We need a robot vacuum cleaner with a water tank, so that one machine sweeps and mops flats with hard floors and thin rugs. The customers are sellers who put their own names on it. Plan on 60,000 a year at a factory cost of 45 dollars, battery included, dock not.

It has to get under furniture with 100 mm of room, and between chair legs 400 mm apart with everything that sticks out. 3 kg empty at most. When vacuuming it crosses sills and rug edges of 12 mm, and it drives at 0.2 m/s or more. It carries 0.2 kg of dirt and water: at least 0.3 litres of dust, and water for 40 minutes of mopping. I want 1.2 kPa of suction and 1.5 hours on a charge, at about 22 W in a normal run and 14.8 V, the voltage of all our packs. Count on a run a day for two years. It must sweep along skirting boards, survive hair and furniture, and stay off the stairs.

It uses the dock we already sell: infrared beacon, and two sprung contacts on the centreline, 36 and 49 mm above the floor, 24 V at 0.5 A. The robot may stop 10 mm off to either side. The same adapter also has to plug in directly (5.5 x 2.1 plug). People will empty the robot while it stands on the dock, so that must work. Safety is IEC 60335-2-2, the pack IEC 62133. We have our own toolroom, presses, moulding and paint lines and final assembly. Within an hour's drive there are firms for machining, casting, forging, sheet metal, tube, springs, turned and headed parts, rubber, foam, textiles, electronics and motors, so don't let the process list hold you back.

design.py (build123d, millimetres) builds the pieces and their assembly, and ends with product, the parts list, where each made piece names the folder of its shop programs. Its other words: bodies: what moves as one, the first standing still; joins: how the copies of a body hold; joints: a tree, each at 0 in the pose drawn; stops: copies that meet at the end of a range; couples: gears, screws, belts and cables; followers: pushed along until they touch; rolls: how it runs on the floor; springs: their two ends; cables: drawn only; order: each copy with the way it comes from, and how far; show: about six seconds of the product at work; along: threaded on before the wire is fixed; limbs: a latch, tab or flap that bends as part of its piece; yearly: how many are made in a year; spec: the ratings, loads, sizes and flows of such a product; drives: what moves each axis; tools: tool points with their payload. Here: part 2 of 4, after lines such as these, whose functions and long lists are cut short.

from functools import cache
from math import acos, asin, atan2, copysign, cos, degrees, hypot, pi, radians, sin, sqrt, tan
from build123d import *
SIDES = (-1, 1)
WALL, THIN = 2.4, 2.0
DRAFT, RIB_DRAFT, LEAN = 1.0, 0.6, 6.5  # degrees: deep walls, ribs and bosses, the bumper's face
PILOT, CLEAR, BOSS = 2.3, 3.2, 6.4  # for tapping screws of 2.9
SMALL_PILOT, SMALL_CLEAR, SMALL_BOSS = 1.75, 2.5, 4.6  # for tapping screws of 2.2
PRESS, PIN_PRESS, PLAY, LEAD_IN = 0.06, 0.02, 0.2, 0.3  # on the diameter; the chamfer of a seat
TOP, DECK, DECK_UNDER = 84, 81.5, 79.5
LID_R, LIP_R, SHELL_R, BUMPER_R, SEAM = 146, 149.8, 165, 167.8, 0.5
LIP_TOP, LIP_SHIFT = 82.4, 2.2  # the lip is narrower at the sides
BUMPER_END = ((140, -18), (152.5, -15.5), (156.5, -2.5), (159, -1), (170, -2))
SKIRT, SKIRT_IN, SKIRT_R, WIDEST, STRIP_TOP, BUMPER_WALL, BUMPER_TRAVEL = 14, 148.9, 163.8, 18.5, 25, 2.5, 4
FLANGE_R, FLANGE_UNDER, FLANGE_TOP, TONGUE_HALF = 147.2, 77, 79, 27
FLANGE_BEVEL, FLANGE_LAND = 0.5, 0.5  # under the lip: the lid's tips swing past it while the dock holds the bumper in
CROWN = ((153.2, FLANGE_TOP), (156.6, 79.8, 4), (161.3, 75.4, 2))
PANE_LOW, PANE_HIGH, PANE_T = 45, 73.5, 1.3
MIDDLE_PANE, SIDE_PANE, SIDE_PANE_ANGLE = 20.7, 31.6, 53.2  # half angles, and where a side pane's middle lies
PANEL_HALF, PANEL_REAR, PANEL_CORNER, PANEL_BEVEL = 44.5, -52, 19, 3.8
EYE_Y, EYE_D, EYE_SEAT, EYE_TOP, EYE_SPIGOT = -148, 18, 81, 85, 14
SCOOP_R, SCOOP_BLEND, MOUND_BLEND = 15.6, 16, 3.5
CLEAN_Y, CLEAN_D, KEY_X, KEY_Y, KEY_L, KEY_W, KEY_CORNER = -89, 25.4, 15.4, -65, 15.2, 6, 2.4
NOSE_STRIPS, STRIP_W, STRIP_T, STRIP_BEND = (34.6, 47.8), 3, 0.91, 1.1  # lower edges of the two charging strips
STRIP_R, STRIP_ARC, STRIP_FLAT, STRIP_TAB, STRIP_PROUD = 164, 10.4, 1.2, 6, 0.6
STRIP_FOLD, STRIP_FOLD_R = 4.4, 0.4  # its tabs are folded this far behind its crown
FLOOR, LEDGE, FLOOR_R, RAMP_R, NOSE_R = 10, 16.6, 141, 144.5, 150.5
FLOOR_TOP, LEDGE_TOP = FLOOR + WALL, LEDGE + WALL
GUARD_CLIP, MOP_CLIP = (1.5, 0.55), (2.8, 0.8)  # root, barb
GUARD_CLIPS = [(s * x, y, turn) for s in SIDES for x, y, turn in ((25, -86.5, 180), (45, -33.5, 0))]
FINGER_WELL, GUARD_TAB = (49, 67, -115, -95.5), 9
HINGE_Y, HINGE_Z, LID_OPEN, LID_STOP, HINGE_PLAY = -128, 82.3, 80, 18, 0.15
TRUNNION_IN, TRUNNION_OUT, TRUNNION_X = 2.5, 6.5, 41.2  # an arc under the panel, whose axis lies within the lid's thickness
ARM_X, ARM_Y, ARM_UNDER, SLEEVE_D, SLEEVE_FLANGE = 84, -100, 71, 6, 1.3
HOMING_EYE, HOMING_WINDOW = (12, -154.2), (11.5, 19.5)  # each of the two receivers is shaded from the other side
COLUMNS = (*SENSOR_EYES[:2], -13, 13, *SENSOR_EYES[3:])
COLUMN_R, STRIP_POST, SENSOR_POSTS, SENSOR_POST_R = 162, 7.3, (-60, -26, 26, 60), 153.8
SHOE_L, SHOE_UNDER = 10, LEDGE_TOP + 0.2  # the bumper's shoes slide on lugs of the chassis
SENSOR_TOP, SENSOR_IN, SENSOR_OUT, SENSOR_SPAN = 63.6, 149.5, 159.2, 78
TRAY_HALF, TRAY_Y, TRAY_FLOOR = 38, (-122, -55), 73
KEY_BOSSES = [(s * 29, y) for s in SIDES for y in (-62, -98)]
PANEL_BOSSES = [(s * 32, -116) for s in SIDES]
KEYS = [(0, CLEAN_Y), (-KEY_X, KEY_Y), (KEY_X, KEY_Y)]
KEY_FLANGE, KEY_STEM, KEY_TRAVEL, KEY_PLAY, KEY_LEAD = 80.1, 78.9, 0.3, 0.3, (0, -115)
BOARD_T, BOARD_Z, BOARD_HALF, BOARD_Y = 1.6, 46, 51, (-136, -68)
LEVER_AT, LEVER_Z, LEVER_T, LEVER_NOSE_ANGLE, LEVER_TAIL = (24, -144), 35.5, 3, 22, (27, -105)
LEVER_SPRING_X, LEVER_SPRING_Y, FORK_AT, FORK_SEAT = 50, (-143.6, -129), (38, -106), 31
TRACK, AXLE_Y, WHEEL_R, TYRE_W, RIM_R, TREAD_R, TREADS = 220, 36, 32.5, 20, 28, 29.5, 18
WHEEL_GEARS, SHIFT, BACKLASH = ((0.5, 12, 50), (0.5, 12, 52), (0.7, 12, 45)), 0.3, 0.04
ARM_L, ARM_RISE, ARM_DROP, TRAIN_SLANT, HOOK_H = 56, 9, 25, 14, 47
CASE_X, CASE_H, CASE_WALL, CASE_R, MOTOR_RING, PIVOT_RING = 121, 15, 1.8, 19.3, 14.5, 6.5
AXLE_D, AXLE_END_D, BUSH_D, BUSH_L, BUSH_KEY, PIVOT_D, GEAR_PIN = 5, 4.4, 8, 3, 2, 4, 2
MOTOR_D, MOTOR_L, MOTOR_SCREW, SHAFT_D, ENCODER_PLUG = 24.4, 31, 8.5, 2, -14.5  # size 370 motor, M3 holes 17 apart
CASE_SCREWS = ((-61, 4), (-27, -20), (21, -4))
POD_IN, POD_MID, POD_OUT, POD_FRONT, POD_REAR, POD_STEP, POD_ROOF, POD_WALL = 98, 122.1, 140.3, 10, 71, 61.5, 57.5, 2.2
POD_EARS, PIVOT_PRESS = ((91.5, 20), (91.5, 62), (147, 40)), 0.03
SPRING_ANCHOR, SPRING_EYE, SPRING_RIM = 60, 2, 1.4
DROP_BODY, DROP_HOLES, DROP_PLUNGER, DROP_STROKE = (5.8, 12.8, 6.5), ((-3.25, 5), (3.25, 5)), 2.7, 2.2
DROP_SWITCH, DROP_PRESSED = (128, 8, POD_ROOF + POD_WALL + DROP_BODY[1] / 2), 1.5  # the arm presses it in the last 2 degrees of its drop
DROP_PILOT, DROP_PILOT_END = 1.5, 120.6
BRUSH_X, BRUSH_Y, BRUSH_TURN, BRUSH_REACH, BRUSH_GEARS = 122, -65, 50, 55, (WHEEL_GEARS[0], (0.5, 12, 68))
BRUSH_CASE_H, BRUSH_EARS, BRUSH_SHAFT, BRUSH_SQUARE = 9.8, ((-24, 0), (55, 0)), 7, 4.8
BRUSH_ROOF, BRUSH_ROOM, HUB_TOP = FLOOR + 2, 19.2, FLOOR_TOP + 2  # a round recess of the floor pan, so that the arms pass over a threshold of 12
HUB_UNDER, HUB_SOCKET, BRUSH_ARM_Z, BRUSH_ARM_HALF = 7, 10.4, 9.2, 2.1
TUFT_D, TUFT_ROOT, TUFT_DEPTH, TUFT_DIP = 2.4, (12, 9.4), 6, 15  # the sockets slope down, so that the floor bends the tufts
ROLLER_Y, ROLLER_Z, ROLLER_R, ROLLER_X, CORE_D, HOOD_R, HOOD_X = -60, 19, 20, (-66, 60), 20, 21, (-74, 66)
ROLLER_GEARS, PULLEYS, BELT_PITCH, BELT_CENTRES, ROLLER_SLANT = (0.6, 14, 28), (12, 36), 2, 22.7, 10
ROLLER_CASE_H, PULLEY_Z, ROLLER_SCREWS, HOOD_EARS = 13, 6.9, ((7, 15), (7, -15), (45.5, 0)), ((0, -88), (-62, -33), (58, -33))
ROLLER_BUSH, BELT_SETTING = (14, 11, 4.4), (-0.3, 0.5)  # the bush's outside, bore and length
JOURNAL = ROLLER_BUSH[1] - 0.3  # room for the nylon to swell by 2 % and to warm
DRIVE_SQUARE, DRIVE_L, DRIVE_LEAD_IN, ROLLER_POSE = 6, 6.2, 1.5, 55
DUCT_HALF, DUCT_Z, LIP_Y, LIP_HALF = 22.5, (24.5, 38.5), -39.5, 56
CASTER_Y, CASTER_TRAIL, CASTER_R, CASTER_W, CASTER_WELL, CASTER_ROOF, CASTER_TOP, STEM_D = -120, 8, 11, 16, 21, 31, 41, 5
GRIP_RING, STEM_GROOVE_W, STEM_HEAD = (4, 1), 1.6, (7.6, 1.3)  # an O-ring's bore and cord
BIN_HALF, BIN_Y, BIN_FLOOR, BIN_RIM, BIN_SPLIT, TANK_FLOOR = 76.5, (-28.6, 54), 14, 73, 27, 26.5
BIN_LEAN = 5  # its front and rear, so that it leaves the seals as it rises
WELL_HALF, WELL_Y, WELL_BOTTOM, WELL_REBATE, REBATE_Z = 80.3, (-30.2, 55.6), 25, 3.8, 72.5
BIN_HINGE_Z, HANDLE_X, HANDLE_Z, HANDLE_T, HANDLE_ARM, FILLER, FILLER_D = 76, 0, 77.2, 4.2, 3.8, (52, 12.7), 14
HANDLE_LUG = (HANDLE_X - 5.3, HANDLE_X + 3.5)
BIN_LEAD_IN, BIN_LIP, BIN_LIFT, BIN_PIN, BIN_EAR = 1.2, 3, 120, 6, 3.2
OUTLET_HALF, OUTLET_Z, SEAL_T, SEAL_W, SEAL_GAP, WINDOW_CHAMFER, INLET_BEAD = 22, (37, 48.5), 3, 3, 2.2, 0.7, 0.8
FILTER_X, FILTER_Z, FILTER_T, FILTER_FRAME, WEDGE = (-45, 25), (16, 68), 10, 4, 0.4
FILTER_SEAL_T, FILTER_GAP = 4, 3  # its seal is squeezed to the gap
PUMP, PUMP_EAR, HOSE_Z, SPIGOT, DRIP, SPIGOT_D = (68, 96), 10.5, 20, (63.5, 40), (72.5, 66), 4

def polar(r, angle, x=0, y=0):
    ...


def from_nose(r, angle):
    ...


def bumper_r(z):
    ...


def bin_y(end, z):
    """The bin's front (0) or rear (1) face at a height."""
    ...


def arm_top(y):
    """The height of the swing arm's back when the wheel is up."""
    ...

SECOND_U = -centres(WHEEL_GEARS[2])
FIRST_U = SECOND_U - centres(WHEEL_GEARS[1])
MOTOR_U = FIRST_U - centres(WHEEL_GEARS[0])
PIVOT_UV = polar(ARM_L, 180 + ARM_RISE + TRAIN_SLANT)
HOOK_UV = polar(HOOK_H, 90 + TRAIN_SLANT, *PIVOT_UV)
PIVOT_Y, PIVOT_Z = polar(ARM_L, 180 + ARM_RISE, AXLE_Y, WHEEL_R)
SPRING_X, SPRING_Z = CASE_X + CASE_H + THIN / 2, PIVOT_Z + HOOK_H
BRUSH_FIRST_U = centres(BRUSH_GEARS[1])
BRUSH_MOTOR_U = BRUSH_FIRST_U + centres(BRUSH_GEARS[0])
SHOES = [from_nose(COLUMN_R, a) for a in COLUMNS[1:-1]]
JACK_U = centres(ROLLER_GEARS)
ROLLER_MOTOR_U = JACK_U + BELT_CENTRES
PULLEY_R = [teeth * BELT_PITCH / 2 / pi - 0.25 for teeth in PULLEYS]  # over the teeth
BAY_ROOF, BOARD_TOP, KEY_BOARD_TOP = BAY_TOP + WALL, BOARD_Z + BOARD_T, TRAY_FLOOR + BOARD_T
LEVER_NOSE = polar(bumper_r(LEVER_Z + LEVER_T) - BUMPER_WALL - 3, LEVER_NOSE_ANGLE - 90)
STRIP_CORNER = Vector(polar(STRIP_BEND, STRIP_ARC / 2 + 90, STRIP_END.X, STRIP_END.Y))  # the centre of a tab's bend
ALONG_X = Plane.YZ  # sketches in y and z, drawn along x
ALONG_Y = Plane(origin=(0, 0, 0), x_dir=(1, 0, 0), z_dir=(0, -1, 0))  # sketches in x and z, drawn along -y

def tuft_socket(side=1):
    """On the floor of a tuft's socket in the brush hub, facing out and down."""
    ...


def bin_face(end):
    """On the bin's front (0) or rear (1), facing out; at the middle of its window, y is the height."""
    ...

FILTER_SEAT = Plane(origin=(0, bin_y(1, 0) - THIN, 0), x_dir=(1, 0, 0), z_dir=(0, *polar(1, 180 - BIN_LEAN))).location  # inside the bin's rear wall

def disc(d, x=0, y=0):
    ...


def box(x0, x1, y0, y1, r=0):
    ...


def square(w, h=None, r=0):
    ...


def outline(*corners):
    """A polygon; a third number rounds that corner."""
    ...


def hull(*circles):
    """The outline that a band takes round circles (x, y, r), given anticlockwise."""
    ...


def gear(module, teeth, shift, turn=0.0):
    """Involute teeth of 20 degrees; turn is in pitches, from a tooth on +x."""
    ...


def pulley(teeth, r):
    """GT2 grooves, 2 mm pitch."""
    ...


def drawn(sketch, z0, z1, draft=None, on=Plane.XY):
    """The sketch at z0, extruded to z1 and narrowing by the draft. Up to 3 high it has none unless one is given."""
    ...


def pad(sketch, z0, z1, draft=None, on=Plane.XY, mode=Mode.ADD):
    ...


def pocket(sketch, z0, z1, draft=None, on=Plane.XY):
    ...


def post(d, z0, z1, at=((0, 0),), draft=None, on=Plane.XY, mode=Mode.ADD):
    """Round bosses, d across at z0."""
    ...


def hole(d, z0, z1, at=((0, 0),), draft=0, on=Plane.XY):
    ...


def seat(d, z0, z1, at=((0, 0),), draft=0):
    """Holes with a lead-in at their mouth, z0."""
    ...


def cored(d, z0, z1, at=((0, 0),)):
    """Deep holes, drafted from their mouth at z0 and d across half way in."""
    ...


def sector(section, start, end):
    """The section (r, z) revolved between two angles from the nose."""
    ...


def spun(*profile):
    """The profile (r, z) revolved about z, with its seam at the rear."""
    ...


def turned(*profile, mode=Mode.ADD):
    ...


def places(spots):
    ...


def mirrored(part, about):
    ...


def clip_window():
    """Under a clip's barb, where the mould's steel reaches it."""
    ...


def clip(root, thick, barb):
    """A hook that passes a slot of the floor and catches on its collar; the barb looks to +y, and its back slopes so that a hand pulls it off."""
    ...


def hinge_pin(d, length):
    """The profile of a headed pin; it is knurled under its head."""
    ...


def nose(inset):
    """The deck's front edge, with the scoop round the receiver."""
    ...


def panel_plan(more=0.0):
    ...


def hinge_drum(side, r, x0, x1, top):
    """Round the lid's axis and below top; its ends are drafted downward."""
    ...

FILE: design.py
def make_panel():
    with BuildPart() as p:
        loft([Plane.XY.offset(z) * nose(inset).face() for z, inset in ((DECK + 0.4, 0), (TOP, PANEL_BEVEL))], ruled=True)
        pad(nose(0), DECK, DECK + 0.4)
        pad(panel_plan(), DECK, TOP, mode=Mode.INTERSECT)
        hole(CLEAN_D + 0.6, DECK, TOP, KEYS[:1])
        with Locations(*KEYS[1:]):
            pocket(square(KEY_L + 0.5, KEY_W + 0.5, KEY_CORNER + 0.25), DECK, TOP)
        # bosses, and the saddles that keep the lid's trunnions in their cradles
        for spots, foot in ((KEY_BOSSES, KEY_BOARD_TOP), (PANEL_BOSSES, TRAY_FLOOR)):
            post(SMALL_BOSS, DECK, foot, spots)
            cored(SMALL_PILOT, foot, DECK + 0.3, spots)
        for side in SIDES:
            add(hinge_drum(side, TRUNNION_IN - HINGE_PLAY, TRUNNION_X, PANEL_HALF - 0.1, DECK))
    return p.part


def make_clean_button():
    with BuildPart() as p:
        r = CLEAN_D / 2
        turned((0, TOP + 0.2), (r - 0.05, TOP + 0.2, 0.6), (r, DECK - KEY_PLAY), (r + 1.5, DECK - KEY_PLAY), (r + 1.5, KEY_FLANGE), (r - 1.5, KEY_FLANGE), (r - 1.6, 82.4), (1.7, 82.4), (1.5, KEY_STEM), (0, KEY_STEM))
    return p.part


def make_key():
    with BuildPart() as p:
        pad(square(KEY_L, KEY_W, KEY_CORNER), DECK - KEY_PLAY, TOP + 0.2, DRAFT)
        fillet(p.edges().group_by(Axis.Z)[-1], 0.5)
        pad(square(KEY_L + 2.6, KEY_W + 2.6, KEY_CORNER + 1.3), KEY_FLANGE, DECK - KEY_PLAY, DRAFT)
        pocket(square(KEY_L - 2.6, KEY_W - 2.6, 1), KEY_FLANGE, 82.6)
        pad(square(2, KEY_W - 2), 82.6, KEY_STEM)
    return p.part


# ---------------------------------------------------------------- bumper

def skin(depth, z0, z1):
    """All that lies outside a cone this deep under the bumper's face."""
    return spun((bumper_r(z0) - depth, z0), (260, z0), (260, z1), (bumper_r(z1) - depth, z1))


@cache
def behind_bumper():
    return drawn(outline(*BUMPER_END, (170, 180), (-170, 180), *[(-x, y) for x, y in reversed(BUMPER_END)]), TOP, SKIRT - 1)[0]


def sensor_windows(side):
    """The openings behind the middle pane (0) or a side pane, where the infrared pairs and the two homing receivers look out."""
    if side:
        return [drawn(box(y0, y1, 48, 69, 2), side * (x + 36), side * x, RIB_DRAFT, ALONG_X) for x, y0, y1 in ((78, -138, -123), (142, -63, -40))]
    return [drawn(opening, 170, 148, RIB_DRAFT, ALONG_Y) for opening in (box(-8, 8, 53, 69, 2), *[box(s * HOMING_WINDOW[0], s * HOMING_WINDOW[1], 54, 62, 1) for s in SIDES])]


def pane(half, play=0.0):
    """A bowed sheet with round corners, flush with the bumper's face; with play, its rebate."""
    low, high = PANE_LOW - play, PANE_HIGH + play
    apex = Vector(0, -28)  # the ends flare from here
    end = apex + (Vector(from_nose(bumper_r((low + high) / 2), half + degrees(play / BUMPER_R))) - apex) * 1.5
    with BuildPart() as p:
        add(sector([(bumper_r(z) + out, z) for out, z in ((-PANE_T, low), (play, low), (play, high), (-PANE_T, high))], -half - 2, half + 2))
        pad(outline((apex.X, apex.Y), (-end.X, end.Y), (end.X, end.Y)), low - 1, high + 1, 0, mode=Mode.INTERSECT)
        fillet([edge for edge in p.edges() if edge.length < 2 * PANE_T], 1 + play)
    return p.part


def tab_slots(z):
    inner = STRIP_CORNER.X + STRIP_BEND
    with BuildSketch() as s:
        for side in SIDES:
            add(box(side * inner, side * (inner + STRIP_T), z + PRESS / 2, z + STRIP_W - PRESS / 2))
    return s.sketch


ARM_SIDE = ((-126, FLANGE_UNDER), (-114.2, FLANGE_UNDER), (-114, ARM_UNDER), (ARM_Y + 7, ARM_UNDER), (ARM_Y + 7, ARM_UNDER + THIN), (-112, ARM_UNDER + THIN), (-112.2, FLANGE_TOP), (-126, FLANGE_TOP))


def make_bumper():
    inner = lambda z: (bumper_r(z) - BUMPER_WALL, z)
    with BuildPart() as p:
        turned((0, STRIP_TOP), (0, FLANGE_TOP), *CROWN, (bumper_r(STRIP_TOP), STRIP_TOP))
        # the receiver's mound, blended into the crown, and its tongue that slides under the deck
        with Locations((0, EYE_Y)):
            turned((0, 74), (12.5, 74), (9.2, TOP), (0, TOP))
        fillet(p.edges(Select.NEW), MOUND_BLEND)
        with Locations((0, -LIP_SHIFT)):
            turned((0, FLANGE_UNDER), (FLANGE_R, FLANGE_UNDER), (FLANGE_R, FLANGE_UNDER + FLANGE_LAND), (FLANGE_R + FLANGE_BEVEL, FLANGE_TOP), (0, FLANGE_TOP), mode=Mode.SUBTRACT)
        pad(box(-TONGUE_HALF, TONGUE_HALF, EYE_Y - 2.5, EYE_Y + SCOOP_R + 1.5, 3), FLANGE_UNDER, FLANGE_TOP)
        with Locations((0, EYE_Y)):
            turned((0, EYE_SEAT), (9.7, EYE_SEAT, 1.5), (11.6, EYE_SEAT - 1), (13, TOP + 1), (0, TOP + 1), mode=Mode.SUBTRACT)
            hole(EYE_SPIGOT, EYE_SEAT, FLANGE_TOP)
            hole(5.1, FLANGE_UNDER, FLANGE_TOP)
        turned((0, STRIP_TOP), inner(STRIP_TOP), inner(74), (155.8, 77.4), (152, FLANGE_UNDER), (0, FLANGE_UNDER), mode=Mode.SUBTRACT)
        add(behind_bumper(), mode=Mode.SUBTRACT)
        # slotted arms, screw columns and posts for the sensor board
        for side in SIDES:
            with BuildPart(mode=Mode.ADD):
                pad(outline(*ARM_SIDE), side * (ARM_X - 7), side * (ARM_X + 7), 0, ALONG_X)
                pad(box(side * (ARM_X - 7), side * (ARM_X + 7), -135, ARM_Y + 7, 5), ARM_UNDER, FLANGE_TOP, mode=Mode.INTERSECT)
            r = SLEEVE_D / 2 + 0.15
            pocket(hull((side * ARM_X, ARM_Y - 0.15, r), (side * ARM_X, ARM_Y - BUMPER_TRAVEL - 0.15, r)), ARM_UNDER, ARM_UNDER + THIN)
        with BuildPart(mode=Mode.ADD):
            with places([(*from_nose(COLUMN_R, a), a) for a in COLUMNS]):
                pad(box(-2.6, 2.6, -8, 2.6, 2.2), 72, STRIP_TOP)
            turned((150, STRIP_TOP), (bumper_r(STRIP_TOP) - 2, STRIP_TOP), (bumper_r(73) - 2, 73), (150, 73), mode=Mode.INTERSECT)
        cored(SMALL_PILOT, STRIP_TOP, STRIP_TOP + 9.5, [from_nose(COLUMN_R, a) for a in COLUMNS])
        posts = [from_nose(SENSOR_POST_R, a) for a in SENSOR_POSTS]
        post(SMALL_BOSS, 78, SENSOR_TOP, posts)
        cored(SMALL_PILOT, SENSOR_TOP, SENSOR_TOP + 7, posts)
        # rebates for the panes, with the openings behind them
        for side in (-1, 0, 1):
            add(pane(SIDE_PANE if side else MIDDLE_PANE, 0.1), rotation=(0, 0, side * SIDE_PANE_ANGLE), mode=Mode.SUBTRACT)
            for opening in sensor_windows(side):
                add(opening, mode=Mode.SUBTRACT)
        for z in NOSE_STRIPS:
            pocket(tab_slots(z), 156, 170, 0, ALONG_Y)
    return p.part


def shoe_windows():
    """Under the shoes, where the mould's steel reaches them."""
    return [drawn(box(x - 1.7, x + 1.7, y + STRIP_POST / 2 - 0.15, y + SHOE_L + 0.5), SKIRT, SHOE_UNDER)[0] for x, y in SHOES]


def make_bumper_strip():
    spots = [from_nose(COLUMN_R, a) for a in COLUMNS]
    with BuildPart() as p:
        inner = bumper_r(STRIP_TOP) - THIN
        turned((SKIRT_IN, SKIRT), (SKIRT_R, SKIRT, 2), (BUMPER_R, WIDEST - 0.3), (BUMPER_R, WIDEST), (bumper_r(STRIP_TOP), STRIP_TOP), (inner, STRIP_TOP), (inner - 0.1, WIDEST + 0.3),
               (SKIRT_R - 1.2, SKIRT + 2.2), (SKIRT_IN, SKIRT + 2.2))
        add(behind_bumper(), mode=Mode.SUBTRACT)
        post(STRIP_POST, SKIRT + 2.1, STRIP_TOP, spots)
        add(shoe_windows(), mode=Mode.SUBTRACT)
        for x, y in SHOES:  # they bring a load on the bumper down to the chassis
            pad(box(x - 1.2, x + 1.2, y + 2, y + SHOE_L), SHOE_UNDER, STRIP_TOP)
        hole(4.9, SKIRT, STRIP_TOP - THIN, spots, RIB_DRAFT)
        hole(SMALL_CLEAR, STRIP_TOP - THIN, STRIP_TOP, spots)
    return p.part


def make_middle_pane():
    with BuildPart() as p:
        add(pane(MIDDLE_PANE))
        pocket(tab_slots(NOSE_STRIPS[1]), 156, 170, 0, ALONG_Y)
    return p.part


def make_side_pane():
    return pane(SIDE_PANE)


def nose_strip_blank():
    """A charging contact: a bowed face and two straight tabs. The origin lies at the back of its crown."""
    with BuildPart() as p:
        with BuildSketch():
            with BuildLine():
                for t in (0, STRIP_T):
                    crown = Vector(polar(STRIP_R + t, STRIP_ARC / 2 - 90, 0, STRIP_R))
                    bend = [Vector(polar(STRIP_BEND + t, a, STRIP_CORNER.X, STRIP_CORNER.Y)) for a in (STRIP_ARC / 2 - 90, -45, 0)]
                    ThreePointArc((-crown.X, crown.Y), (0, -t), crown)
                    for side in SIDES:
                        flip = lambda v: (side * v.X, v.Y)
                        Line(flip(crown), flip(bend[0]))
                        ThreePointArc(*map(flip, bend))
                        Line(flip(bend[2]), flip(bend[2] + Vector(0, STRIP_TAB)))
                for side in SIDES:
                    Line(*[(side * (STRIP_CORNER.X + STRIP_BEND + t), STRIP_CORNER.Y + STRIP_TAB) for t in (0, STRIP_T)])
            make_face()
        extrude(amount=STRIP_W)
    return p.part


def make_nose_strip():
    """As fitted, with its tabs folded behind the bumper's wall."""
    x, outer = STRIP_CORNER.X + STRIP_BEND - STRIP_FOLD_R, STRIP_FOLD_R + STRIP_T
    rest = STRIP_CORNER.Y + STRIP_TAB - STRIP_FOLD - pi / 2 * (STRIP_FOLD_R + STRIP_T / 2)
    with BuildPart() as p:
        add(nose_strip_blank())
        pocket(box(-30, 30, STRIP_FOLD, 20), 0, STRIP_W)
        for side in SIDES:
            with BuildSketch() as fold:
                add(disc(2 * outer, side * x, STRIP_FOLD))
                add(disc(2 * STRIP_FOLD_R, side * x, STRIP_FOLD), mode=Mode.SUBTRACT)
                add(box(side * x, side * (x + 2), STRIP_FOLD, STRIP_FOLD + 2), mode=Mode.INTERSECT)
                add(box(side * (x - rest), side * x, STRIP_FOLD + STRIP_FOLD_R, STRIP_FOLD + outer))
            pad(fold.sketch, 0, STRIP_W)
    return p.part


def make_receiver_lens():
    with BuildPart() as p:
        r, spigot = EYE_D / 2, EYE_SPIGOT / 2 - 0.05
        turned((5, FLANGE_TOP), (spigot, FLANGE_TOP), (spigot, EYE_SEAT), (r, EYE_SEAT), (r - 0.1, EYE_TOP), (6.4, EYE_TOP), (6.3, EYE_SEAT + 1.5), (5, EYE_SEAT + 0.5))
    return p.part


def make_receiver_cap():
    with BuildPart() as p:  # its cone turns the dock's beam down to the receiver
        turned((0, EYE_TOP + 1.5), (EYE_D / 2, EYE_TOP + 1.5, 0.6), (EYE_D / 2, EYE_TOP), (6.3, EYE_TOP), (6.2, EYE_TOP - 0.6), (0, EYE_TOP - 1.8))
    return p.part


def make_sleeve():
    with BuildPart() as p:
        post(11, -SLEEVE_FLANGE, 0)
        post(SLEEVE_D, 0, THIN + 0.4)
        hole(CLEAR, -SLEEVE_FLANGE, THIN + 0.4)
    return p.part


def make_lever():
    """Its nose bears on the bumper, its tail lies in the light fork. The other side takes it upside down."""
    own = lambda x, y: (x - LEVER_AT[0], y - LEVER_AT[1])
    x, y = own(LEVER_SPRING_X, LEVER_SPRING_Y[0])
    with BuildPart() as p:
        with BuildSketch(Plane.XY.offset(-LEVER_T / 2)):
            Circle(5)
            add(hull((0, 0, 2.6), (*own(*LEVER_NOSE), 3)))
            add(hull((0, 0, 2.6), (*own(*LEVER_TAIL), 1.8)))
            add(box(x - 3, x + 3, y - 3, y))
            add(box(x - 1.1, x + 1.1, y - 1, y + 3))
            Circle((5.6 + PLAY) / 2, mode=Mode.SUBTRACT)
        extrude(amount=LEVER_T)
    return p.part


# ---------------------------------------------------------------- wheel module

def case_plan(less=0.0):
    return hull((0, 0, CASE_R - less), (MOTOR_U, 0, MOTOR_RING - less), (*PIVOT_UV, PIVOT_RING - less))


def bush_section(d, more=0.0):
    """A bush's outside, with the key that keeps it from turning in its seat."""
    with BuildSketch() as s:
        Circle(d / 2)
        add(box(0, d, -BUSH_KEY / 2 - more, BUSH_KEY / 2 + more))
        Circle(d / 2 + 1 + more, mode=Mode.INTERSECT)
    return s.sketch


def make_pinion():
    """On the 2 mm shaft of a wheel motor or a side brush motor."""
    module, teeth, _ = WHEEL_GEARS[0]
    with BuildPart() as p:
        pad(gear(module, teeth, SHIFT), 0, 3.7, 0)
        seat(SHAFT_D - PRESS, 0, 3.7)
    return p.part


def cluster(driven, driving, length):
    with BuildPart() as p:
        pad(gear(driven[0], driven[2], -SHIFT, 0.5), 0, 3)
        pocket(disc(driven[0] * driven[2] - 5), 0, 1)
        post(4.6, -0.6, 1)
        pad(gear(driving[0], driving[1], SHIFT), 3, length, 0)
        hole(GEAR_PIN + 0.12, -0.6, length)
    return p.part


def make_first_gear():
    return cluster(WHEEL_GEARS[0], WHEEL_GEARS[1], 6.9)


def make_second_gear():
    return cluster(WHEEL_GEARS[1], WHEEL_GEARS[2], 8.65)


def make_axle_gear():
    module, _, teeth = WHEEL_GEARS[2]
    with BuildPart() as p:
        pad(gear(module, teeth, -SHIFT), 0, 4, 0)
        hole(module * teeth - 6.5, 0, 1.6)
        post(9, 1.6, -6.7)
        hole(AXLE_D - PRESS, -3.5, 4)
        hole(AXLE_D + 0.3, -6.7, -3.5, draft=2)
    return p.part


@cache
def make_right_gear_case():
    tube = POD_IN + 0.3 - CASE_X
    with BuildPart() as p:
        pad(case_plan(), 0, CASE_H)
        # the striker, which stands square to the drop switch when the wheel hangs
        face, top = DROP_SWITCH[1] - DROP_PLUNGER + DROP_PRESSED - PIVOT_Y, DROP_SWITCH[2] + 2.4 - PIVOT_Z
        pad(Pos(*PIVOT_UV) * Rot(0, 0, ARM_DROP + TRAIN_SLANT) * box(face - POD_WALL, face, 24, top), 0, DROP_SWITCH[0] + 3 - CASE_X, 0.5)
        pocket(case_plan(CASE_WALL), CASE_H, THIN)
        post(SMALL_BOSS + 0.4, 0, CASE_H, CASE_SCREWS)
        cored(SMALL_PILOT, CASE_H, THIN, CASE_SCREWS)
        # pivot tube, axle seat and gear pins
        post(8.4, 0, tube, [PIVOT_UV])
        hole(PIVOT_D + PLAY + 0.5, THIN, tube, [PIVOT_UV], RIB_DRAFT)
        post(12.6, THIN, BUSH_L)
        pocket(bush_section(BUSH_D - PRESS, 0.1), 0, BUSH_L)
        post(5, THIN, 5.4, [(SECOND_U, 0)])
        seat(GEAR_PIN - PIN_PRESS, 5.4, 1, [(SECOND_U, 0)])
        hole(GEAR_PIN - PIN_PRESS, THIN, 1, [(FIRST_U, 0)])
        # the motor's pilot and screws
        hole(6.6, 0, THIN, [(MOTOR_U, 0)])
        hole(CLEAR, 0, THIN, [(MOTOR_U, s * MOTOR_SCREW) for s in SIDES])
    return p.part


def make_left_gear_case():
    return mirrored(make_right_gear_case(), Plane.XZ)


def spring_notch(way):
    """Under the rim of a spring's eye, which reaches into its hook; the origin lies in the eye, and the spring toward way."""
    return box(way * (SPRING_EYE / 2 - 0.5), way * 9, -SPRING_EYE / 2 - SPRING_RIM, -5.4, 0.8)


@cache
def make_right_gear_cover():
    top = CASE_H + THIN
    with BuildPart() as p:
        with BuildSketch(Plane.XY.offset(CASE_H)):
            add(case_plan())
            add(hull((*HOOK_UV, SPRING_EYE / 2 + SPRING_RIM + 0.2), (MOTOR_U - 7, 0, 10)))  # the spring's horn
            add(Pos(*HOOK_UV) * Rot(0, 0, TRAIN_SLANT) * spring_notch(1), mode=Mode.SUBTRACT)
            with Locations(*CASE_SCREWS):
                Circle(2.8)
        extrude(amount=THIN)
        post(5, CASE_H, 9.9, [(FIRST_U, 0)])
        post(12.6, top, CASE_H + BUSH_L)
        post(8.4, top, POD_OUT - 0.3 - CASE_X, [PIVOT_UV])
        post(5, top, top + 1.1, [(FIRST_U, 0), (SECOND_U, 0)])
        seat(BUSH_D - PRESS, CASE_H, top + 3)
        pocket(bush_section(BUSH_D - PRESS, 0.1), CASE_H, CASE_H + BUSH_L)
        seat(PIVOT_D + PLAY, CASE_H, top + 3, [PIVOT_UV])
        for u, mouth in ((FIRST_U, 9.9), (SECOND_U, CASE_H)):
            seat(GEAR_PIN - PIN_PRESS, mouth, top + 0.1, [(u, 0)])
        hole(SMALL_CLEAR, CASE_H, top, CASE_SCREWS)
        hole(SPRING_EYE, CASE_H, top, [HOOK_UV])
    return p.part


def make_left_gear_cover():
    return mirrored(make_right_gear_cover(), Plane.XZ)


def make_bush():
    with BuildPart() as p:
        post(BUSH_D + 2, -1, 0)
        pad(bush_section(BUSH_D), 0, BUSH_L)
        hole(AXLE_D + 0.1, -1, BUSH_L)
    return p.part


AXLE_PROFILE = ((0, -17), (AXLE_END_D / 2 - 0.3, -17), (AXLE_END_D / 2, -16.5), (AXLE_END_D / 2, -1.6), (AXLE_D / 2, -1), (AXLE_D / 2, 17.6), (AXLE_D / 2 - 0.3, 18), (0, 18))


def make_axle():
    with BuildPart() as p:  # knurled where the hub and the gear sit
        turned(*AXLE_PROFILE)
    return p.part


@cache
def make_wheel_hub():
    half = TYRE_W / 2
    with BuildPart() as p:
        turned((RIM_R, 0), (RIM_R - 0.2, half), (RIM_R - 1.9, half), (RIM_R - 2.1, 1.1), (4.6, 1.1), (4.4, half - 0.2), (0, half - 0.2),
               (0, -half + 1), (4.4, -half + 1), (4.6, -1.1), (RIM_R - 2.1, -1.1), (RIM_R - 1.9, -half), (RIM_R - 0.2, -half))
        with PolarLocations(0, 6):
            for way in SIDES:
                pad(box(4, RIM_R - 1.2, -0.75, 0.75), 0, way * (half - 2))
        hole(AXLE_END_D - PRESS, 1.2, -half + 3.6)
        hole(AXLE_END_D + 0.3, half, 1.2, draft=DRAFT)
    return p.part


def make_tyre():
    half = TYRE_W / 2
    with BuildPart() as p:
        with PolarLocations(0, TREADS):  # two rows of staggered blocks
            for way, turn in ((1, 0), (-1, 180 / TREADS)):
                pad(outline(*[polar(r, turn + a) for r, a in ((RIM_R + 1, -6.5), (WHEEL_R + 1, -5.5), (WHEEL_R + 1, 5.5), (RIM_R + 1, 6.5))]), 0, way * half, 0)
        post(2 * TREAD_R, -half, half, draft=0)
        turned((RIM_R, 0), (RIM_R - 0.2, half), (WHEEL_R - 0.5, half), (WHEEL_R, 0), (WHEEL_R - 0.5, -half), (RIM_R - 0.2, -half), mode=Mode.INTERSECT)
    return p.part


def arch(r, y, z, foot, front):
    """A wheel hood's side view: level ahead of the axle, round behind it, and drafted down to foot."""
    return hull((y, z, r), (y - front, z + r - 1, 1), (y - front, foot - 1, 1), (y + r - 0.6, foot - 1, 1))


@cache
def pod_room():
    """What the wheel and the swing arm take of their housing."""
    with BuildPart() as p:
        pad(box(POD_IN, POD_MID, POD_FRONT - 1, POD_REAR + 3), LEDGE_TOP, 70)
        pad(arch(WHEEL_R + 2.1, AXLE_Y, WHEEL_R, LEDGE_TOP, WHEEL_R + 5), 90, 130, 0, ALONG_X, Mode.INTERSECT)
        pad(box(POD_MID - 3, POD_OUT, POD_FRONT - 1, POD_STEP), LEDGE_TOP, POD_ROOF)
    return p.part


@cache
def make_right_wheel_housing():
    inner, outer, roof = POD_IN - POD_WALL, POD_OUT + POD_WALL, POD_ROOF + POD_WALL
    with BuildPart() as p:
        pad(box(inner, POD_MID + POD_WALL, POD_FRONT, POD_REAR + 5), LEDGE_TOP, 72)
        pad(arch(WHEEL_R + 2.1 + POD_WALL, AXLE_Y, WHEEL_R, LEDGE_TOP, WHEEL_R + 8), 90, 130, 0, ALONG_X, Mode.INTERSECT)
        pad(box(POD_MID - 2, outer, POD_FRONT, POD_STEP + POD_WALL), LEDGE_TOP, roof)
        # ears, and the cheeks that carry the pivot pin
        for x, y in POD_EARS:
            pad(box(x - 3.6, POD_IN, y - 3.6, y + 3.6, 2) if x < POD_IN else box(POD_OUT, x + 3.6, y - 3.6, y + 3.6, 2), LEDGE_TOP, LEDGE_TOP + WALL)
        # the block of the drop switch, whose screws' heads stay clear of the spring
        (x, y, z), (thick, long, _) = DROP_SWITCH, DROP_BODY
        pad(box(DROP_PILOT_END - 1.2, x - thick / 2, POD_FRONT + 0.6, y + 7.6), roof, z + long / 2 - 0.6)
        hole(DROP_PILOT, x, DROP_PILOT_END, [(y + dy, z + dz) for dz, dy in DROP_HOLES], on=ALONG_X)
        add(pod_room(), mode=Mode.SUBTRACT)
        hole(CLEAR, LEDGE_TOP, LEDGE_TOP + WALL, POD_EARS)
        pad(box(inner, POD_IN, PIVOT_Y - 6, POD_FRONT + 1), LEDGE_TOP, PIVOT_Z + 1.5)
        pad(box(inner - 5, POD_IN, PIVOT_Y + 6, POD_EARS[0][1] - 2), LEDGE_TOP, LEDGE_TOP + WALL)
        pad(box(inner, POD_IN, PIVOT_Y - 6, PIVOT_Y + 5), LEDGE_TOP, PIVOT_Z + 5)
        pad(box(POD_OUT, outer, PIVOT_Y - 6, POD_FRONT + 1), LEDGE_TOP, PIVOT_Z + 9)
        hole(PIVOT_D - PIVOT_PRESS, inner - 1, outer + 1, [(PIVOT_Y, PIVOT_Z)], on=ALONG_X)
        # the rib that the arm rests on, the spring's anchor, and a rib that keeps the leads off the motor
        pad(box(POD_MID + 1, POD_OUT + 0.5, AXLE_Y - 2, AXLE_Y), POD_ROOF + 0.5, arm_top(AXLE_Y - 2), 0.5)
        rim = SPRING_EYE / 2 + SPRING_RIM
        pad(box(SPRING_X - 1.3, SPRING_X + 1.3, SPRING_ANCHOR - rim - 0.2, POD_STEP + 1.7), roof, SPRING_Z + rim)
        hole(SPRING_EYE, SPRING_X - 2, SPRING_X + 2, [(SPRING_ANCHOR, SPRING_Z)], on=ALONG_X)
        pocket(Pos(SPRING_ANCHOR, SPRING_Z) * spring_notch(-1), SPRING_X - 2, SPRING_X + 2, 0, ALONG_X)
        pad(box(WELL_HALF + 3.2, POD_IN - 1, POD_FRONT + 0.6, POD_FRONT + 3), LEDGE_TOP, 61)
    return p.part


PIVOT_PIN = hinge_pin(PIVOT_D, POD_OUT - POD_IN + 2 * POD_WALL)


def make_pivot_pin():
    with BuildPart() as p:
        turned(*PIVOT_PIN)
    return p.part


def make_left_wheel_housing():
    return mirrored(make_right_wheel_housing(), Plane.YZ)


def make_encoder_board():
    with BuildPart() as p:
        pad(hull((0, 0, MOTOR_D / 2 - 0.2), (ENCODER_PLUG + 1, 6, 1), (ENCODER_PLUG + 1, -6, 1)), 0, BOARD_T)
        hole(7, 0, BOARD_T)
    return p.part


# ---------------------------------------------------------------- side brush

def brush_plan(less=0.0):
    return hull((0, 0, 20.2 - less), (BRUSH_MOTOR_U, 0, 14.5 - less))


def brush_ear(u, v):
    return hull((u, v, 3.4), (u * 0.7, v, 4))

def make_brush_case():
    with BuildPart() as p:
        pad(brush_plan(), BRUSH_CASE_H, 0)
        for u, v in BRUSH_EARS:
            pad(brush_ear(u, v), BRUSH_CASE_H - THIN, BRUSH_CASE_H)
        pocket(brush_plan(CASE_WALL), BRUSH_CASE_H, THIN)
        post(BRUSH_SHAFT + 4, 0, HUB_TOP + 0.4 - LEDGE_TOP)  # the shaft's plain bearing
        hole(BRUSH_SHAFT + PLAY, THIN, -7, draft=RIB_DRAFT)
        post(5, 0, -1.3, [(BRUSH_FIRST_U, 0)])
        seat(GEAR_PIN - PIN_PRESS, THIN, -0.3, [(BRUSH_FIRST_U, 0)])
        hole(CLEAR, BRUSH_CASE_H, BRUSH_CASE_H - THIN, BRUSH_EARS)
    return p.part


def make_brush_cover():
    with BuildPart() as p:
        with BuildSketch():
            add(brush_plan())
            for u, v in BRUSH_EARS:
                add(brush_ear(u, v))
        extrude(amount=THIN)
        post(8.4, 0, -2.6)
        seat(4.6 + PLAY, -2.6, THIN)
        seat(GEAR_PIN - PIN_PRESS, 0, THIN, [(BRUSH_FIRST_U, 0)])
        hole(6.6, 0, THIN, [(BRUSH_MOTOR_U, 0)])
        hole(CLEAR, 0, THIN, [*BRUSH_EARS, *[(BRUSH_MOTOR_U, s * MOTOR_SCREW) for s in SIDES]])
    return p.part


def make_brush_gear():
    """The side brush's wheel and shaft in one; z = 0 is the case's underside."""
    module, _, teeth = BRUSH_GEARS[1]
    shoulder, end = HUB_TOP - LEDGE_TOP, HUB_SOCKET - LEDGE_TOP
    with BuildPart() as p:
        pad(gear(module, teeth, -SHIFT, 0.5), 2.6, 5.4)
        hole(module * teeth - 5, 5.4, 4.6)
        post(9, 2.1, 2.6)
        post(BRUSH_SHAFT, 2.6, shoulder)
        pad(square(BRUSH_SQUARE), shoulder, end, 0)
        post(7, 4.6, BRUSH_CASE_H - 2.9)
        post(4.6, 4.6, BRUSH_CASE_H + 1.5, draft=0)
        cored(SMALL_PILOT, end, end + 7.5)
        hole(2.6, BRUSH_CASE_H + 1.5, end + 9.2, draft=RIB_DRAFT)
    return p.part


def brush_hub_blank():
    """A lipped hub with two sloping arms. Its boss reaches into the floor pan, and its screw lies sunk."""
    lip, half = BRUSH_ROOF - 0.6, BRUSH_ARM_HALF
    mouth = tuft_socket().offset(TUFT_DEPTH).origin
    end = mouth.X + (BRUSH_ARM_Z - mouth.Z) * tan(radians(TUFT_DIP))
    with BuildPart() as p:
        turned((0, BRUSH_ARM_Z), (2.6, BRUSH_ARM_Z), (2.6, HUB_UNDER), (8, HUB_UNDER, 1), (11, BRUSH_ARM_Z), (11, lip), (9.4, lip), (9.2, BRUSH_ARM_Z), (4.8, BRUSH_ARM_Z), (4.7, HUB_TOP), (0, HUB_TOP))
        for side in SIDES:
            with BuildPart(mode=Mode.ADD):
                for z in (lip, 0):
                    pad(box(side * 9.6, side * end, -half, half), BRUSH_ARM_Z, z)
                pad(square(2 * half + 2, 2 * half), -5, TUFT_DEPTH, 0, tuft_socket(side), Mode.INTERSECT)
        pocket(square(BRUSH_SQUARE + 0.1), HUB_TOP, HUB_SOCKET, 0)
        hole(SMALL_CLEAR, BRUSH_ARM_Z, HUB_SOCKET)
    return p.part


def make_brush_hub():
    """Each arm is drilled for its tuft."""
    r = TUFT_D / 2
    drilled = spun((0, -r / tan(radians(118 / 2))), (r, 0), (r, TUFT_DEPTH + 1), (0, TUFT_DEPTH + 1))
    with BuildPart() as p:
        add(brush_hub_blank())
        for side in SIDES:
            add(tuft_socket(side) * drilled, mode=Mode.SUBTRACT)
    return p.part


def make_tuft():
    """Straight as sold, and drawn as the floor bends it up and fans it out."""
    ferrule, tip = tuft_socket().offset(TUFT_DEPTH + 1), BRUSH_REACH - 0.2
    bent = (((ferrule.origin.X + tip) / 2, 2.8, square(4.4, 1.4)), (tip, 0.6, square(7, 1.2)))  # radius, height, section
    with BuildPart() as p:
        post(TUFT_D + 0.1, 0, TUFT_DEPTH + 1, draft=0, on=tuft_socket())
        loft([ferrule * square(1.7).face(), *[ALONG_X.offset(r) * Pos(0, z) * section.face() for r, z, section in bent]])
    return p.part


# ---------------------------------------------------------------- roller

def hood_side(r, foot=FLOOR_TOP):
    """Round over the roller, with walls that open toward the floor."""
    return hull((ROLLER_Y, ROLLER_Z, r), (ROLLER_Y - r - 0.1 + 0.5, foot - 1, 0.5), (ROLLER_Y + r + 0.1 - 0.5, foot - 1, 0.5))


def duct_plan():
    return box(-DUCT_HALF, DUCT_HALF, *DUCT_Z, 3)


def seal_room(end):
    """What the bin and its seal take of the flange that faces them."""
    return drawn(box(-40, 40, 10, 60), SEAL_GAP, -10, 0, bin_face(end))


def tray_duct():
    return drawn(duct_plan(), -bin_y(0, ROLLER_Z), -ROLLER_Y - 2, RIB_DRAFT, ALONG_Y)


def make_roller_tray():
    left, right = HOOD_X
    outer, back = HOOD_R + POD_WALL, bin_y(0, DUCT_Z[1] + SEAL_W) - SEAL_GAP - POD_WALL
    with BuildPart() as p:
        post(2 * outer, left - 3, right, [(ROLLER_Y, ROLLER_Z)], 0, ALONG_X)
        pad(box(left - 2.6, right + 1, ROLLER_Y - 30, ROLLER_Y + 30), ROLLER_Z, 45, mode=Mode.INTERSECT)
        pad(box(left - 2.6, right, ROLLER_Y - outer, ROLLER_Y + outer), ROLLER_Z, FLOOR_TOP)
        for z in (FLOOR_TOP, ROLLER_Z + 8.2):  # the pocket of the end bearing
            pad(box(left - 13.2, left - 1, ROLLER_Y - 8.6, ROLLER_Y + 8.6), ROLLER_Z, z)
        # spout and sealing flange toward the bin
        pad(box(-DUCT_HALF - POD_WALL, DUCT_HALF + POD_WALL, ROLLER_Y + 4, back + 1), ROLLER_Z, DUCT_Z[1] + POD_WALL)
        pad(box(-DUCT_HALF - SEAL_W, DUCT_HALF + SEAL_W, back, bin_y(0, ROLLER_Z)), ROLLER_Z, DUCT_Z[1] + SEAL_W)
        add(seal_room(0), mode=Mode.SUBTRACT)
        pocket(box(-DUCT_HALF, DUCT_HALF, ROLLER_Y + outer, back + 1.5), ROLLER_Z, DUCT_Z[0] - THIN)
        for x, y in HOOD_EARS:
            pad(hull((x, y, 3.4), (x, y + (4 if y < ROLLER_Y else -4) * 1.4, 3.4)), ROLLER_Z, ROLLER_Z + WALL)
        hole(CLEAR, ROLLER_Z, ROLLER_Z + WALL, HOOD_EARS)
        hole(MOTOR_D + 1, right - MOTOR_L - 2, right, [polar(ROLLER_MOTOR_U, 90 - ROLLER_SLANT, ROLLER_Y, ROLLER_Z)], on=ALONG_X)  # the motor's bed
        add(roller_room(), mode=Mode.SUBTRACT)
        add(tray_duct(), mode=Mode.SUBTRACT)
    return p.part


@cache
def roller_room():
    with BuildPart() as p:
        pad(hood_side(HOOD_R), HOOD_X[0] - 2, HOOD_X[1] + 2, 0, ALONG_X)
        pad(box(HOOD_X[0], HOOD_X[1] + 3, ROLLER_Y - 30, ROLLER_Y + 30), FLOOR_TOP, 45, mode=Mode.INTERSECT)
        pad(box(HOOD_X[0] - 11, HOOD_X[0] + 2, ROLLER_Y - 6.3, ROLLER_Y + 6.3), FLOOR_TOP, ROLLER_Z + 6)
    return p.part


def roller_case_plan(less=0.0):
    return hull((0, 0, 11.6 - less), (JACK_U, 0, 15.4 - less), (ROLLER_MOTOR_U, 0, 14.2 - less), (JACK_U, 0, 15.4 - less))


def roller_end_wall(less=0.0):
    """The hood's open end in the gear case's frame, whose x runs from the roller to the motor."""
    return Rot(0, 0, ROLLER_SLANT - 90) * Pos(-ROLLER_Y, -ROLLER_Z) * hood_side(HOOD_R + POD_WALL - less, FLOOR_TOP + 1.6 + less)


def make_roller_case():
    with BuildPart() as p:
        pad(roller_case_plan(), 0, ROLLER_CASE_H)
        pad(roller_end_wall(), 0, THIN)
        pocket(roller_case_plan(CASE_WALL), ROLLER_CASE_H, THIN)
        post(SMALL_BOSS + 0.4, 0, ROLLER_CASE_H, ROLLER_SCREWS)
        cored(SMALL_PILOT, ROLLER_CASE_H, ROLLER_CASE_H - 9.5, ROLLER_SCREWS)
        pad(roller_end_wall(POD_WALL + 0.1), 0, -1.5)  # the tongue that locates it in the hood
        pocket(roller_end_wall(POD_WALL + 1.5), -1.5, 0)
        pad(hull(*[(u, 0, ROLLER_BUSH[0] / 2 + 1.8) for u in (0, 1)]), 0, -3.4)
        pocket(bush_section(ROLLER_BUSH[0] - PRESS, 0.1), THIN, THIN - ROLLER_BUSH[2], 0)
        hole(ROLLER_BUSH[0] + 2 * LEAD_IN, THIN, 0, draft=11)
        hole(JOURNAL + 1.2, 0, -3.4, draft=2)
        post(4.6, 0, -0.6, [(JACK_U, 0)])
        seat(GEAR_PIN - PIN_PRESS, THIN, 0.5, [(JACK_U, 0)])
        for v, d in ((0, 6.6), (-MOTOR_SCREW, CLEAR), (MOTOR_SCREW, CLEAR)):  # the motor slides in slots to set the belt
            pocket(hull(*[(ROLLER_MOTOR_U + shift, v, d / 2) for shift in BELT_SETTING]), 0, THIN)
    return p.part


def make_roller_cover():
    with BuildPart() as p:
        with BuildSketch():
            add(roller_case_plan())
            with Locations(*ROLLER_SCREWS):
                Circle(2.8)
        extrude(amount=THIN)
        post(4, 0, 6.7 - ROLLER_CASE_H, [(-2.6, 0)])  # holds the roller's gear in
        post(5, THIN, THIN + 0.7, [(JACK_U, 0)])
        seat(GEAR_PIN - PIN_PRESS, 0, 1.6, [(JACK_U, 0)])
        hole(SMALL_CLEAR, 0, THIN, ROLLER_SCREWS)
    return p.part


def make_roller_bush():
    outer, bore, length = ROLLER_BUSH
    with BuildPart() as p:
        pad(bush_section(outer), 0, length, 0)
        hole(bore, 0, length)
    return p.part


def make_roller_gear():
    module, _, teeth = ROLLER_GEARS
    with BuildPart() as p:
        pad(gear(module, teeth, -SHIFT, 0.5), 2.2, 6.4, 0)
        post(JOURNAL, 2.2, -3, draft=0)
        pocket(Rot(0, 0, ROLLER_POSE) * square(DRIVE_SQUARE + PLAY), -3, 4, 0)
        hole(DRIVE_SQUARE + 2 * DRIVE_LEAD_IN + PLAY, -3, DRIVE_LEAD_IN + 0.2 - 3, draft=45)
    return p.part


def make_jack_pulley():
    module, teeth, _ = ROLLER_GEARS
    with BuildPart() as p:
        pad(gear(module, teeth, SHIFT), 2.2, PULLEY_Z, 0)
        post(2 * PULLEY_R[1] + 1.6, PULLEY_Z, PULLEY_Z + 1)
        pad(pulley(PULLEYS[1], PULLEY_R[1]), PULLEY_Z + 1, 12.7, 0)
        hole(2 * PULLEY_R[1] - 5, 12.7, 9)
        post(5.4, 9, 12.7)
        hole(GEAR_PIN + 0.12, 2.2, 12.7)
    return p.part


def make_motor_pulley():
    with BuildPart() as p:
        post(2 * PULLEY_R[0] + 2, PULLEY_Z, PULLEY_Z + 1)
        pad(pulley(PULLEYS[0], PULLEY_R[0]), PULLEY_Z + 1, 12.6, 0)
        hole(SHAFT_D - PRESS, PULLEY_Z, 12.6)
    return p.part


def make_belt():
    """GT2, 96 long and 4 wide; its teeth are left out."""
    band = lambda more: hull((JACK_U, 0, PULLEY_R[1] + more), (ROLLER_MOTOR_U, 0, PULLEY_R[0] + more))
    with BuildPart() as p:
        pad(band(0.8), 8.2, 12.2, 0)
        pocket(band(0), 8.2, 12.2, 0)
    return p.part


def roller_slot():
    """The keyhole that takes a blade or a bristle strip, on +x."""
    return ((10.2, 0.7), (8.6, 0.7), (8.6, 1.7), (6.6, 1.7), (6.6, -1.7), (8.6, -1.7), (8.6, -0.7), (10.2, -0.7))


def core_section():
    with BuildSketch() as s:
        Circle(CORE_D / 2)
        Rectangle(8, 8, mode=Mode.SUBTRACT)
        with PolarLocations(0, 4):
            add(outline(*roller_slot()), mode=Mode.SUBTRACT)
    return s.sketch


def make_roller_core():
    with BuildPart() as p:
        extrude(core_section(), ROLLER_X[1] - ROLLER_X[0])
    return p.part


def blade_section(tip):
    half = [(6.7, 1.6), (8.5, 1.6), (8.5, 0.6), (10.5, 0.6), (sqrt(ROLLER_R**2 - tip**2), tip)]
    return [(x, -y) for x, y in half] + half[::-1]


def make_roller_blade():
    with BuildPart() as p:
        extrude(outline(*blade_section(0.45)), ROLLER_X[1] - ROLLER_X[0], dir=(0, 0, 1))
    return p.part


def make_bristle_strip():
    with BuildPart() as p:
        extrude(outline(*blade_section(1.8)), ROLLER_X[1] - ROLLER_X[0], dir=(0, 0, 1))
    return p.part


def roller_cap():
    """The flange, and the plug that goes into the core."""
    post(CORE_D + 6, 0, THIN)
    pad(square(8 + PRESS), 0, -8, 0)
    pocket(square(4.4), -8, 0)


def make_drive_cap():
    """The square's pointed end finds its socket, and turns into line with it."""
    shoulder = THIN + DRIVE_L - DRIVE_LEAD_IN
    with BuildPart() as p:
        roller_cap()
        pad(square(DRIVE_SQUARE), THIN, shoulder, 0)
        pad(square(DRIVE_SQUARE), shoulder, THIN + DRIVE_L, 40)
        hole(2.2, 0, DRIVE_L, draft=0.5)
    return p.part


def make_idle_cap():
    with BuildPart() as p:
        roller_cap()
        post(5, THIN, THIN + 9.8, draft=0)
        post(7.4, THIN, THIN + 6.6)
        hole(2.2, 0, 9.8, draft=0.5)
    return p.part


def make_end_bearing():
    with BuildPart() as p:
        pad(square(12, 12, 1), 0, 3)
        hole(5 + PLAY, 0, 3)
    return p.part


def make_guard():
    left, under = HOOD_X[0], FLOOR - WALL
    with BuildPart() as p:
        x0, x1, y0, y1 = left - 14, HOOD_X[1] - 0.5, ROLLER_Y - 32, ROLLER_Y + 32
        pad(outline((x0, y1, 4), (x0, y0 + 20, 4), (x0 + 16, y0, 4), (x1, y0, 4), (x1, y1, 4)), under, FLOOR)
        pocket(box(ROLLER_X[0] - 3, ROLLER_X[1] + 2.5, ROLLER_Y - 18.6, ROLLER_Y + 18.6, 2), under, FLOOR)
        for side in SIDES:  # pull tabs, over the finger wells
            pad(box(side * (FINGER_WELL[0] + 2), side * (FINGER_WELL[1] - 4), y0 - GUARD_TAB, y0 + 4, 3), under, FLOOR)
        pocket(box(-LIP_HALF, LIP_HALF, LIP_Y, LIP_Y + 1.5), under, FLOOR)
        # the prong that carries the end bearing and keeps it from sliding out
        pad(box(left - 6.2, left - 4.1, ROLLER_Y - 5.5, ROLLER_Y + 5.5), FLOOR, ROLLER_Z + 3)
        pad(box(left - 4.6, left - 1, ROLLER_Y - 5.5, ROLLER_Y + 5.5), FLOOR, ROLLER_Z - 6)
        with BuildPart(mode=Mode.PRIVATE) as hook:
            clip(FLOOR, *GUARD_CLIP)
        with places(GUARD_CLIPS):
            pocket(clip_window(), under, FLOOR)
            add(hook.part)
    return p.part


def make_guard_lip():
    with BuildPart() as p:
        pad(box(-LIP_HALF, LIP_HALF, 1, FLOOR), 0, 1.5)
    return p.part


# ---------------------------------------------------------------- caster

def make_caster_fork():
    under, cheek = 2 * CASTER_R + 2, CASTER_W / 2 + 0.5
    with BuildPart() as p:
        post(2 * CASTER_WELL - 3, under, under + WALL)
        post(9, under + WALL, CASTER_ROOF - 0.1)
        for side in SIDES:  # the cheeks are skids that lift the roller onto a threshold
            with BuildPart(mode=Mode.ADD):
                pad(hull((CASTER_TRAIL, 7, 4), (13, under, 1), (-14.5, under, 1), (-14.2, 12, 1), (-2, 5, 2)), side * cheek, side * (cheek + 3), 0, ALONG_X)
                pad(box(side * cheek, side * (cheek + 2.8), -17, 17), under + 0.5, 2, mode=Mode.INTERSECT)
        hole(STEM_D - PRESS, CASTER_ROOF, under)
        hole(GEAR_PIN - PIN_PRESS, -15, 15, [(CASTER_TRAIL, CASTER_R)], on=ALONG_X)
    return p.part


CASTER_PIN = hinge_pin(GEAR_PIN, CASTER_W + 6.4)


def make_caster_pin():
    with BuildPart() as p:
        turned(*CASTER_PIN)
    return p.part


def make_caster_roller():
    half = CASTER_W / 2
    with BuildPart() as p:
        with BuildSketch(Plane.YZ):
            with BuildLine():
                ThreePointArc((CASTER_R - 1.6, -half), (CASTER_R, 0), (CASTER_R - 1.6, half))
                ridge = [(CASTER_R - 1.6, half), (CASTER_R - 3.2, half), (CASTER_R - 3.4, 1), (2.9, 1), (2.7, half + 0.3), (1.08, half + 0.3)]
                Polyline(*ridge, *[(r, -z) for r, z in reversed(ridge)])
            make_face()
        revolve(axis=Axis.Z)
    return p.part


STEM_Z = 2 * CASTER_R + 2
STEM_L, STEM_GROOVE = CASTER_TOP + 3 - STEM_Z, CASTER_TOP - 0.4 - STEM_Z


def make_caster_stem():
    """The grip ring in its groove comes out above the socket and keeps the caster in, until a hand pulls it out to clean it."""
    r, root, top, (head, high) = STEM_D / 2, GRIP_RING[0] / 2, STEM_GROOVE + STEM_GROOVE_W, STEM_HEAD
    with BuildPart() as p:
        turned((0, -high), (head / 2, -high), (head / 2, 0), (r, 0), (r, STEM_GROOVE), (root, STEM_GROOVE), (root, top), (r, top), (r, STEM_L - 0.4), (r - 0.4, STEM_L), (0, STEM_L))
    return p.part


# ---------------------------------------------------------------- bin, tank, fan and mop

def bin_plan(x0, x1, less=0.0):
    return box(x0 + less, x1 - less, BIN_Y[0] + less, BIN_Y[1] - less, 5 - less)


def bin_body(x0, x1, floor, less=0.0):
    """From the rim down to floor: its ends have their draft, and its front and rear lean in."""
    with BuildPart(mode=Mode.PRIVATE) as p:
        pad(box(x0 + less, x1 - less, BIN_Y[0] - 2, BIN_Y[1] + 2), BIN_RIM, floor, DRAFT)
        pad(outline(*[(bin_y(end, z) - SIDES[end] * less, z) for end, z in ((0, BIN_RIM), (0, floor), (1, floor), (1, BIN_RIM))]), x0 - 1, x1 + 1, 0, ALONG_X, Mode.INTERSECT)
        fillet([edge for edge in p.edges() if edge.bounding_box().size.Z > 1], 5 - less)
    return p.part


def dust_room(less=0.0):
    return bin_body(-BIN_HALF, BIN_SPLIT + THIN, BIN_FLOOR + THIN + less, THIN + less)


def tank_room(less=0.0):
    return bin_body(BIN_SPLIT, BIN_HALF, TANK_FLOOR + THIN + less, THIN + less)


def tank_plan(less=0.0):
    return bin_plan(BIN_SPLIT, BIN_HALF, THIN + less)


def inlet_plan(less=0.0):
    return box(-DUCT_HALF - 1.5 + less, DUCT_HALF + 1.5 - less, DUCT_Z[0] - 1.5 + less, DUCT_Z[1] + 1.5 - less, 3.5 - less)


def outlet_plan(more=0.0):
    return box(-OUTLET_HALF - more, OUTLET_HALF + more, OUTLET_Z[0] - more, OUTLET_Z[1] + more, 3 + more)


def bin_windows():
    """The inlet and the outlet, from just inside the walls."""
    return [drawn(plan, -bin_y(end, z) + SIDES[end] * (THIN + 0.5), -SIDES[end] * 100, 0, ALONG_Y) for end, plan, z in ((0, inlet_plan(), DUCT_Z[0] - 1.5), (1, outlet_plan(), OUTLET_Z[0]))]


def bin_ears():
    return [(BIN_Y[0] + 5, BIN_Y[0] + 5 + BIN_EAR), (BIN_Y[1] - 5 - BIN_EAR, BIN_Y[1] - 5)]


def make_bin():
    floor, top = BIN_FLOOR + THIN, HANDLE_Z + 3.6
    front = (FILTER_SEAT * Pos(0, FILTER_Z[0], FILTER_GAP + FILTER_T + THIN + WEDGE)).position.Y
    with BuildPart() as p:
        add(bin_body(-BIN_HALF, BIN_HALF, BIN_FLOOR))
        pocket(box(BIN_SPLIT + 1, BIN_HALF + 2, BIN_Y[0] - 2, BIN_Y[1] + 2), BIN_FLOOR, TANK_FLOOR, DRAFT)
        chamfer(p.edges().group_by(Axis.Z)[0], BIN_LEAD_IN)
        with BuildPart(mode=Mode.SUBTRACT):
            add(dust_room())
            # guides: the screen wedges behind them, and presses the filter's seal onto the rear wall
            for x0, x1, y1 in ((FILTER_X[0] - 2.6, FILTER_X[0] - 0.1, BIN_Y[1]), (FILTER_X[0] - 1.5, FILTER_X[0] + 3, front), (FILTER_X[1] - 3, BIN_SPLIT + 1, front), (FILTER_X[1] + 0.1, BIN_SPLIT + 0.8, front + 4)):
                pocket(box(x0, x1, front - 2.5, y1), floor, FILTER_Z[1], DRAFT / 2)
        add(tank_room(), mode=Mode.SUBTRACT)
        hole(8, TANK_FLOOR, TANK_FLOOR + THIN, [SPIGOT])
        for y0, y1 in bin_ears():
            pad(box(-BIN_HALF - 2.6, -BIN_HALF + THIN, y0, y1), BIN_RIM, BIN_HINGE_Z + 2.6)
        hole(GEAR_PIN - PIN_PRESS, -BIN_Y[1], -BIN_Y[0], [(-BIN_HALF, BIN_HINGE_Z)], on=ALONG_Y)
        # the handle's lugs; their cheeks stop it upright, so that a full tank can't tip the bin
        (x0, x1), cheek = HANDLE_LUG, HANDLE_X - HANDLE_T / 2
        for y, way in zip(BIN_Y, SIDES):
            inner, outer = y - way * THIN, y + way * HANDLE_ARM
            pad(outline((x0, inner), (x1, inner), (x1, y), (cheek, y), (cheek, outer), (x0, outer)), BIN_RIM, top)
        hole(GEAR_PIN + PLAY, -BIN_Y[1], -BIN_Y[0], [(HANDLE_X, HANDLE_Z)], on=ALONG_Y)
        for window in bin_windows():
            add(window, mode=Mode.SUBTRACT)
        pocket(outlet_plan(WINDOW_CHAMFER + 0.3), 0.3, -WINDOW_CHAMFER - 0.3, 45, bin_face(1))
        pocket(inlet_plan(-INLET_BEAD - 0.2), 0.3, -INLET_BEAD - 0.05, BIN_LEAN + DRAFT, bin_face(0))
    return p.part


def lip_plan(less):
    """Inside the dust chamber's rim."""
    front, rear = (bin_y(end, BIN_RIM - BIN_LIP * 0.6) for end in (0, 1))
    return box(-BIN_HALF + THIN + less, BIN_SPLIT - less, front + THIN + less, rear - THIN - less, max(3 - less, 0.5))
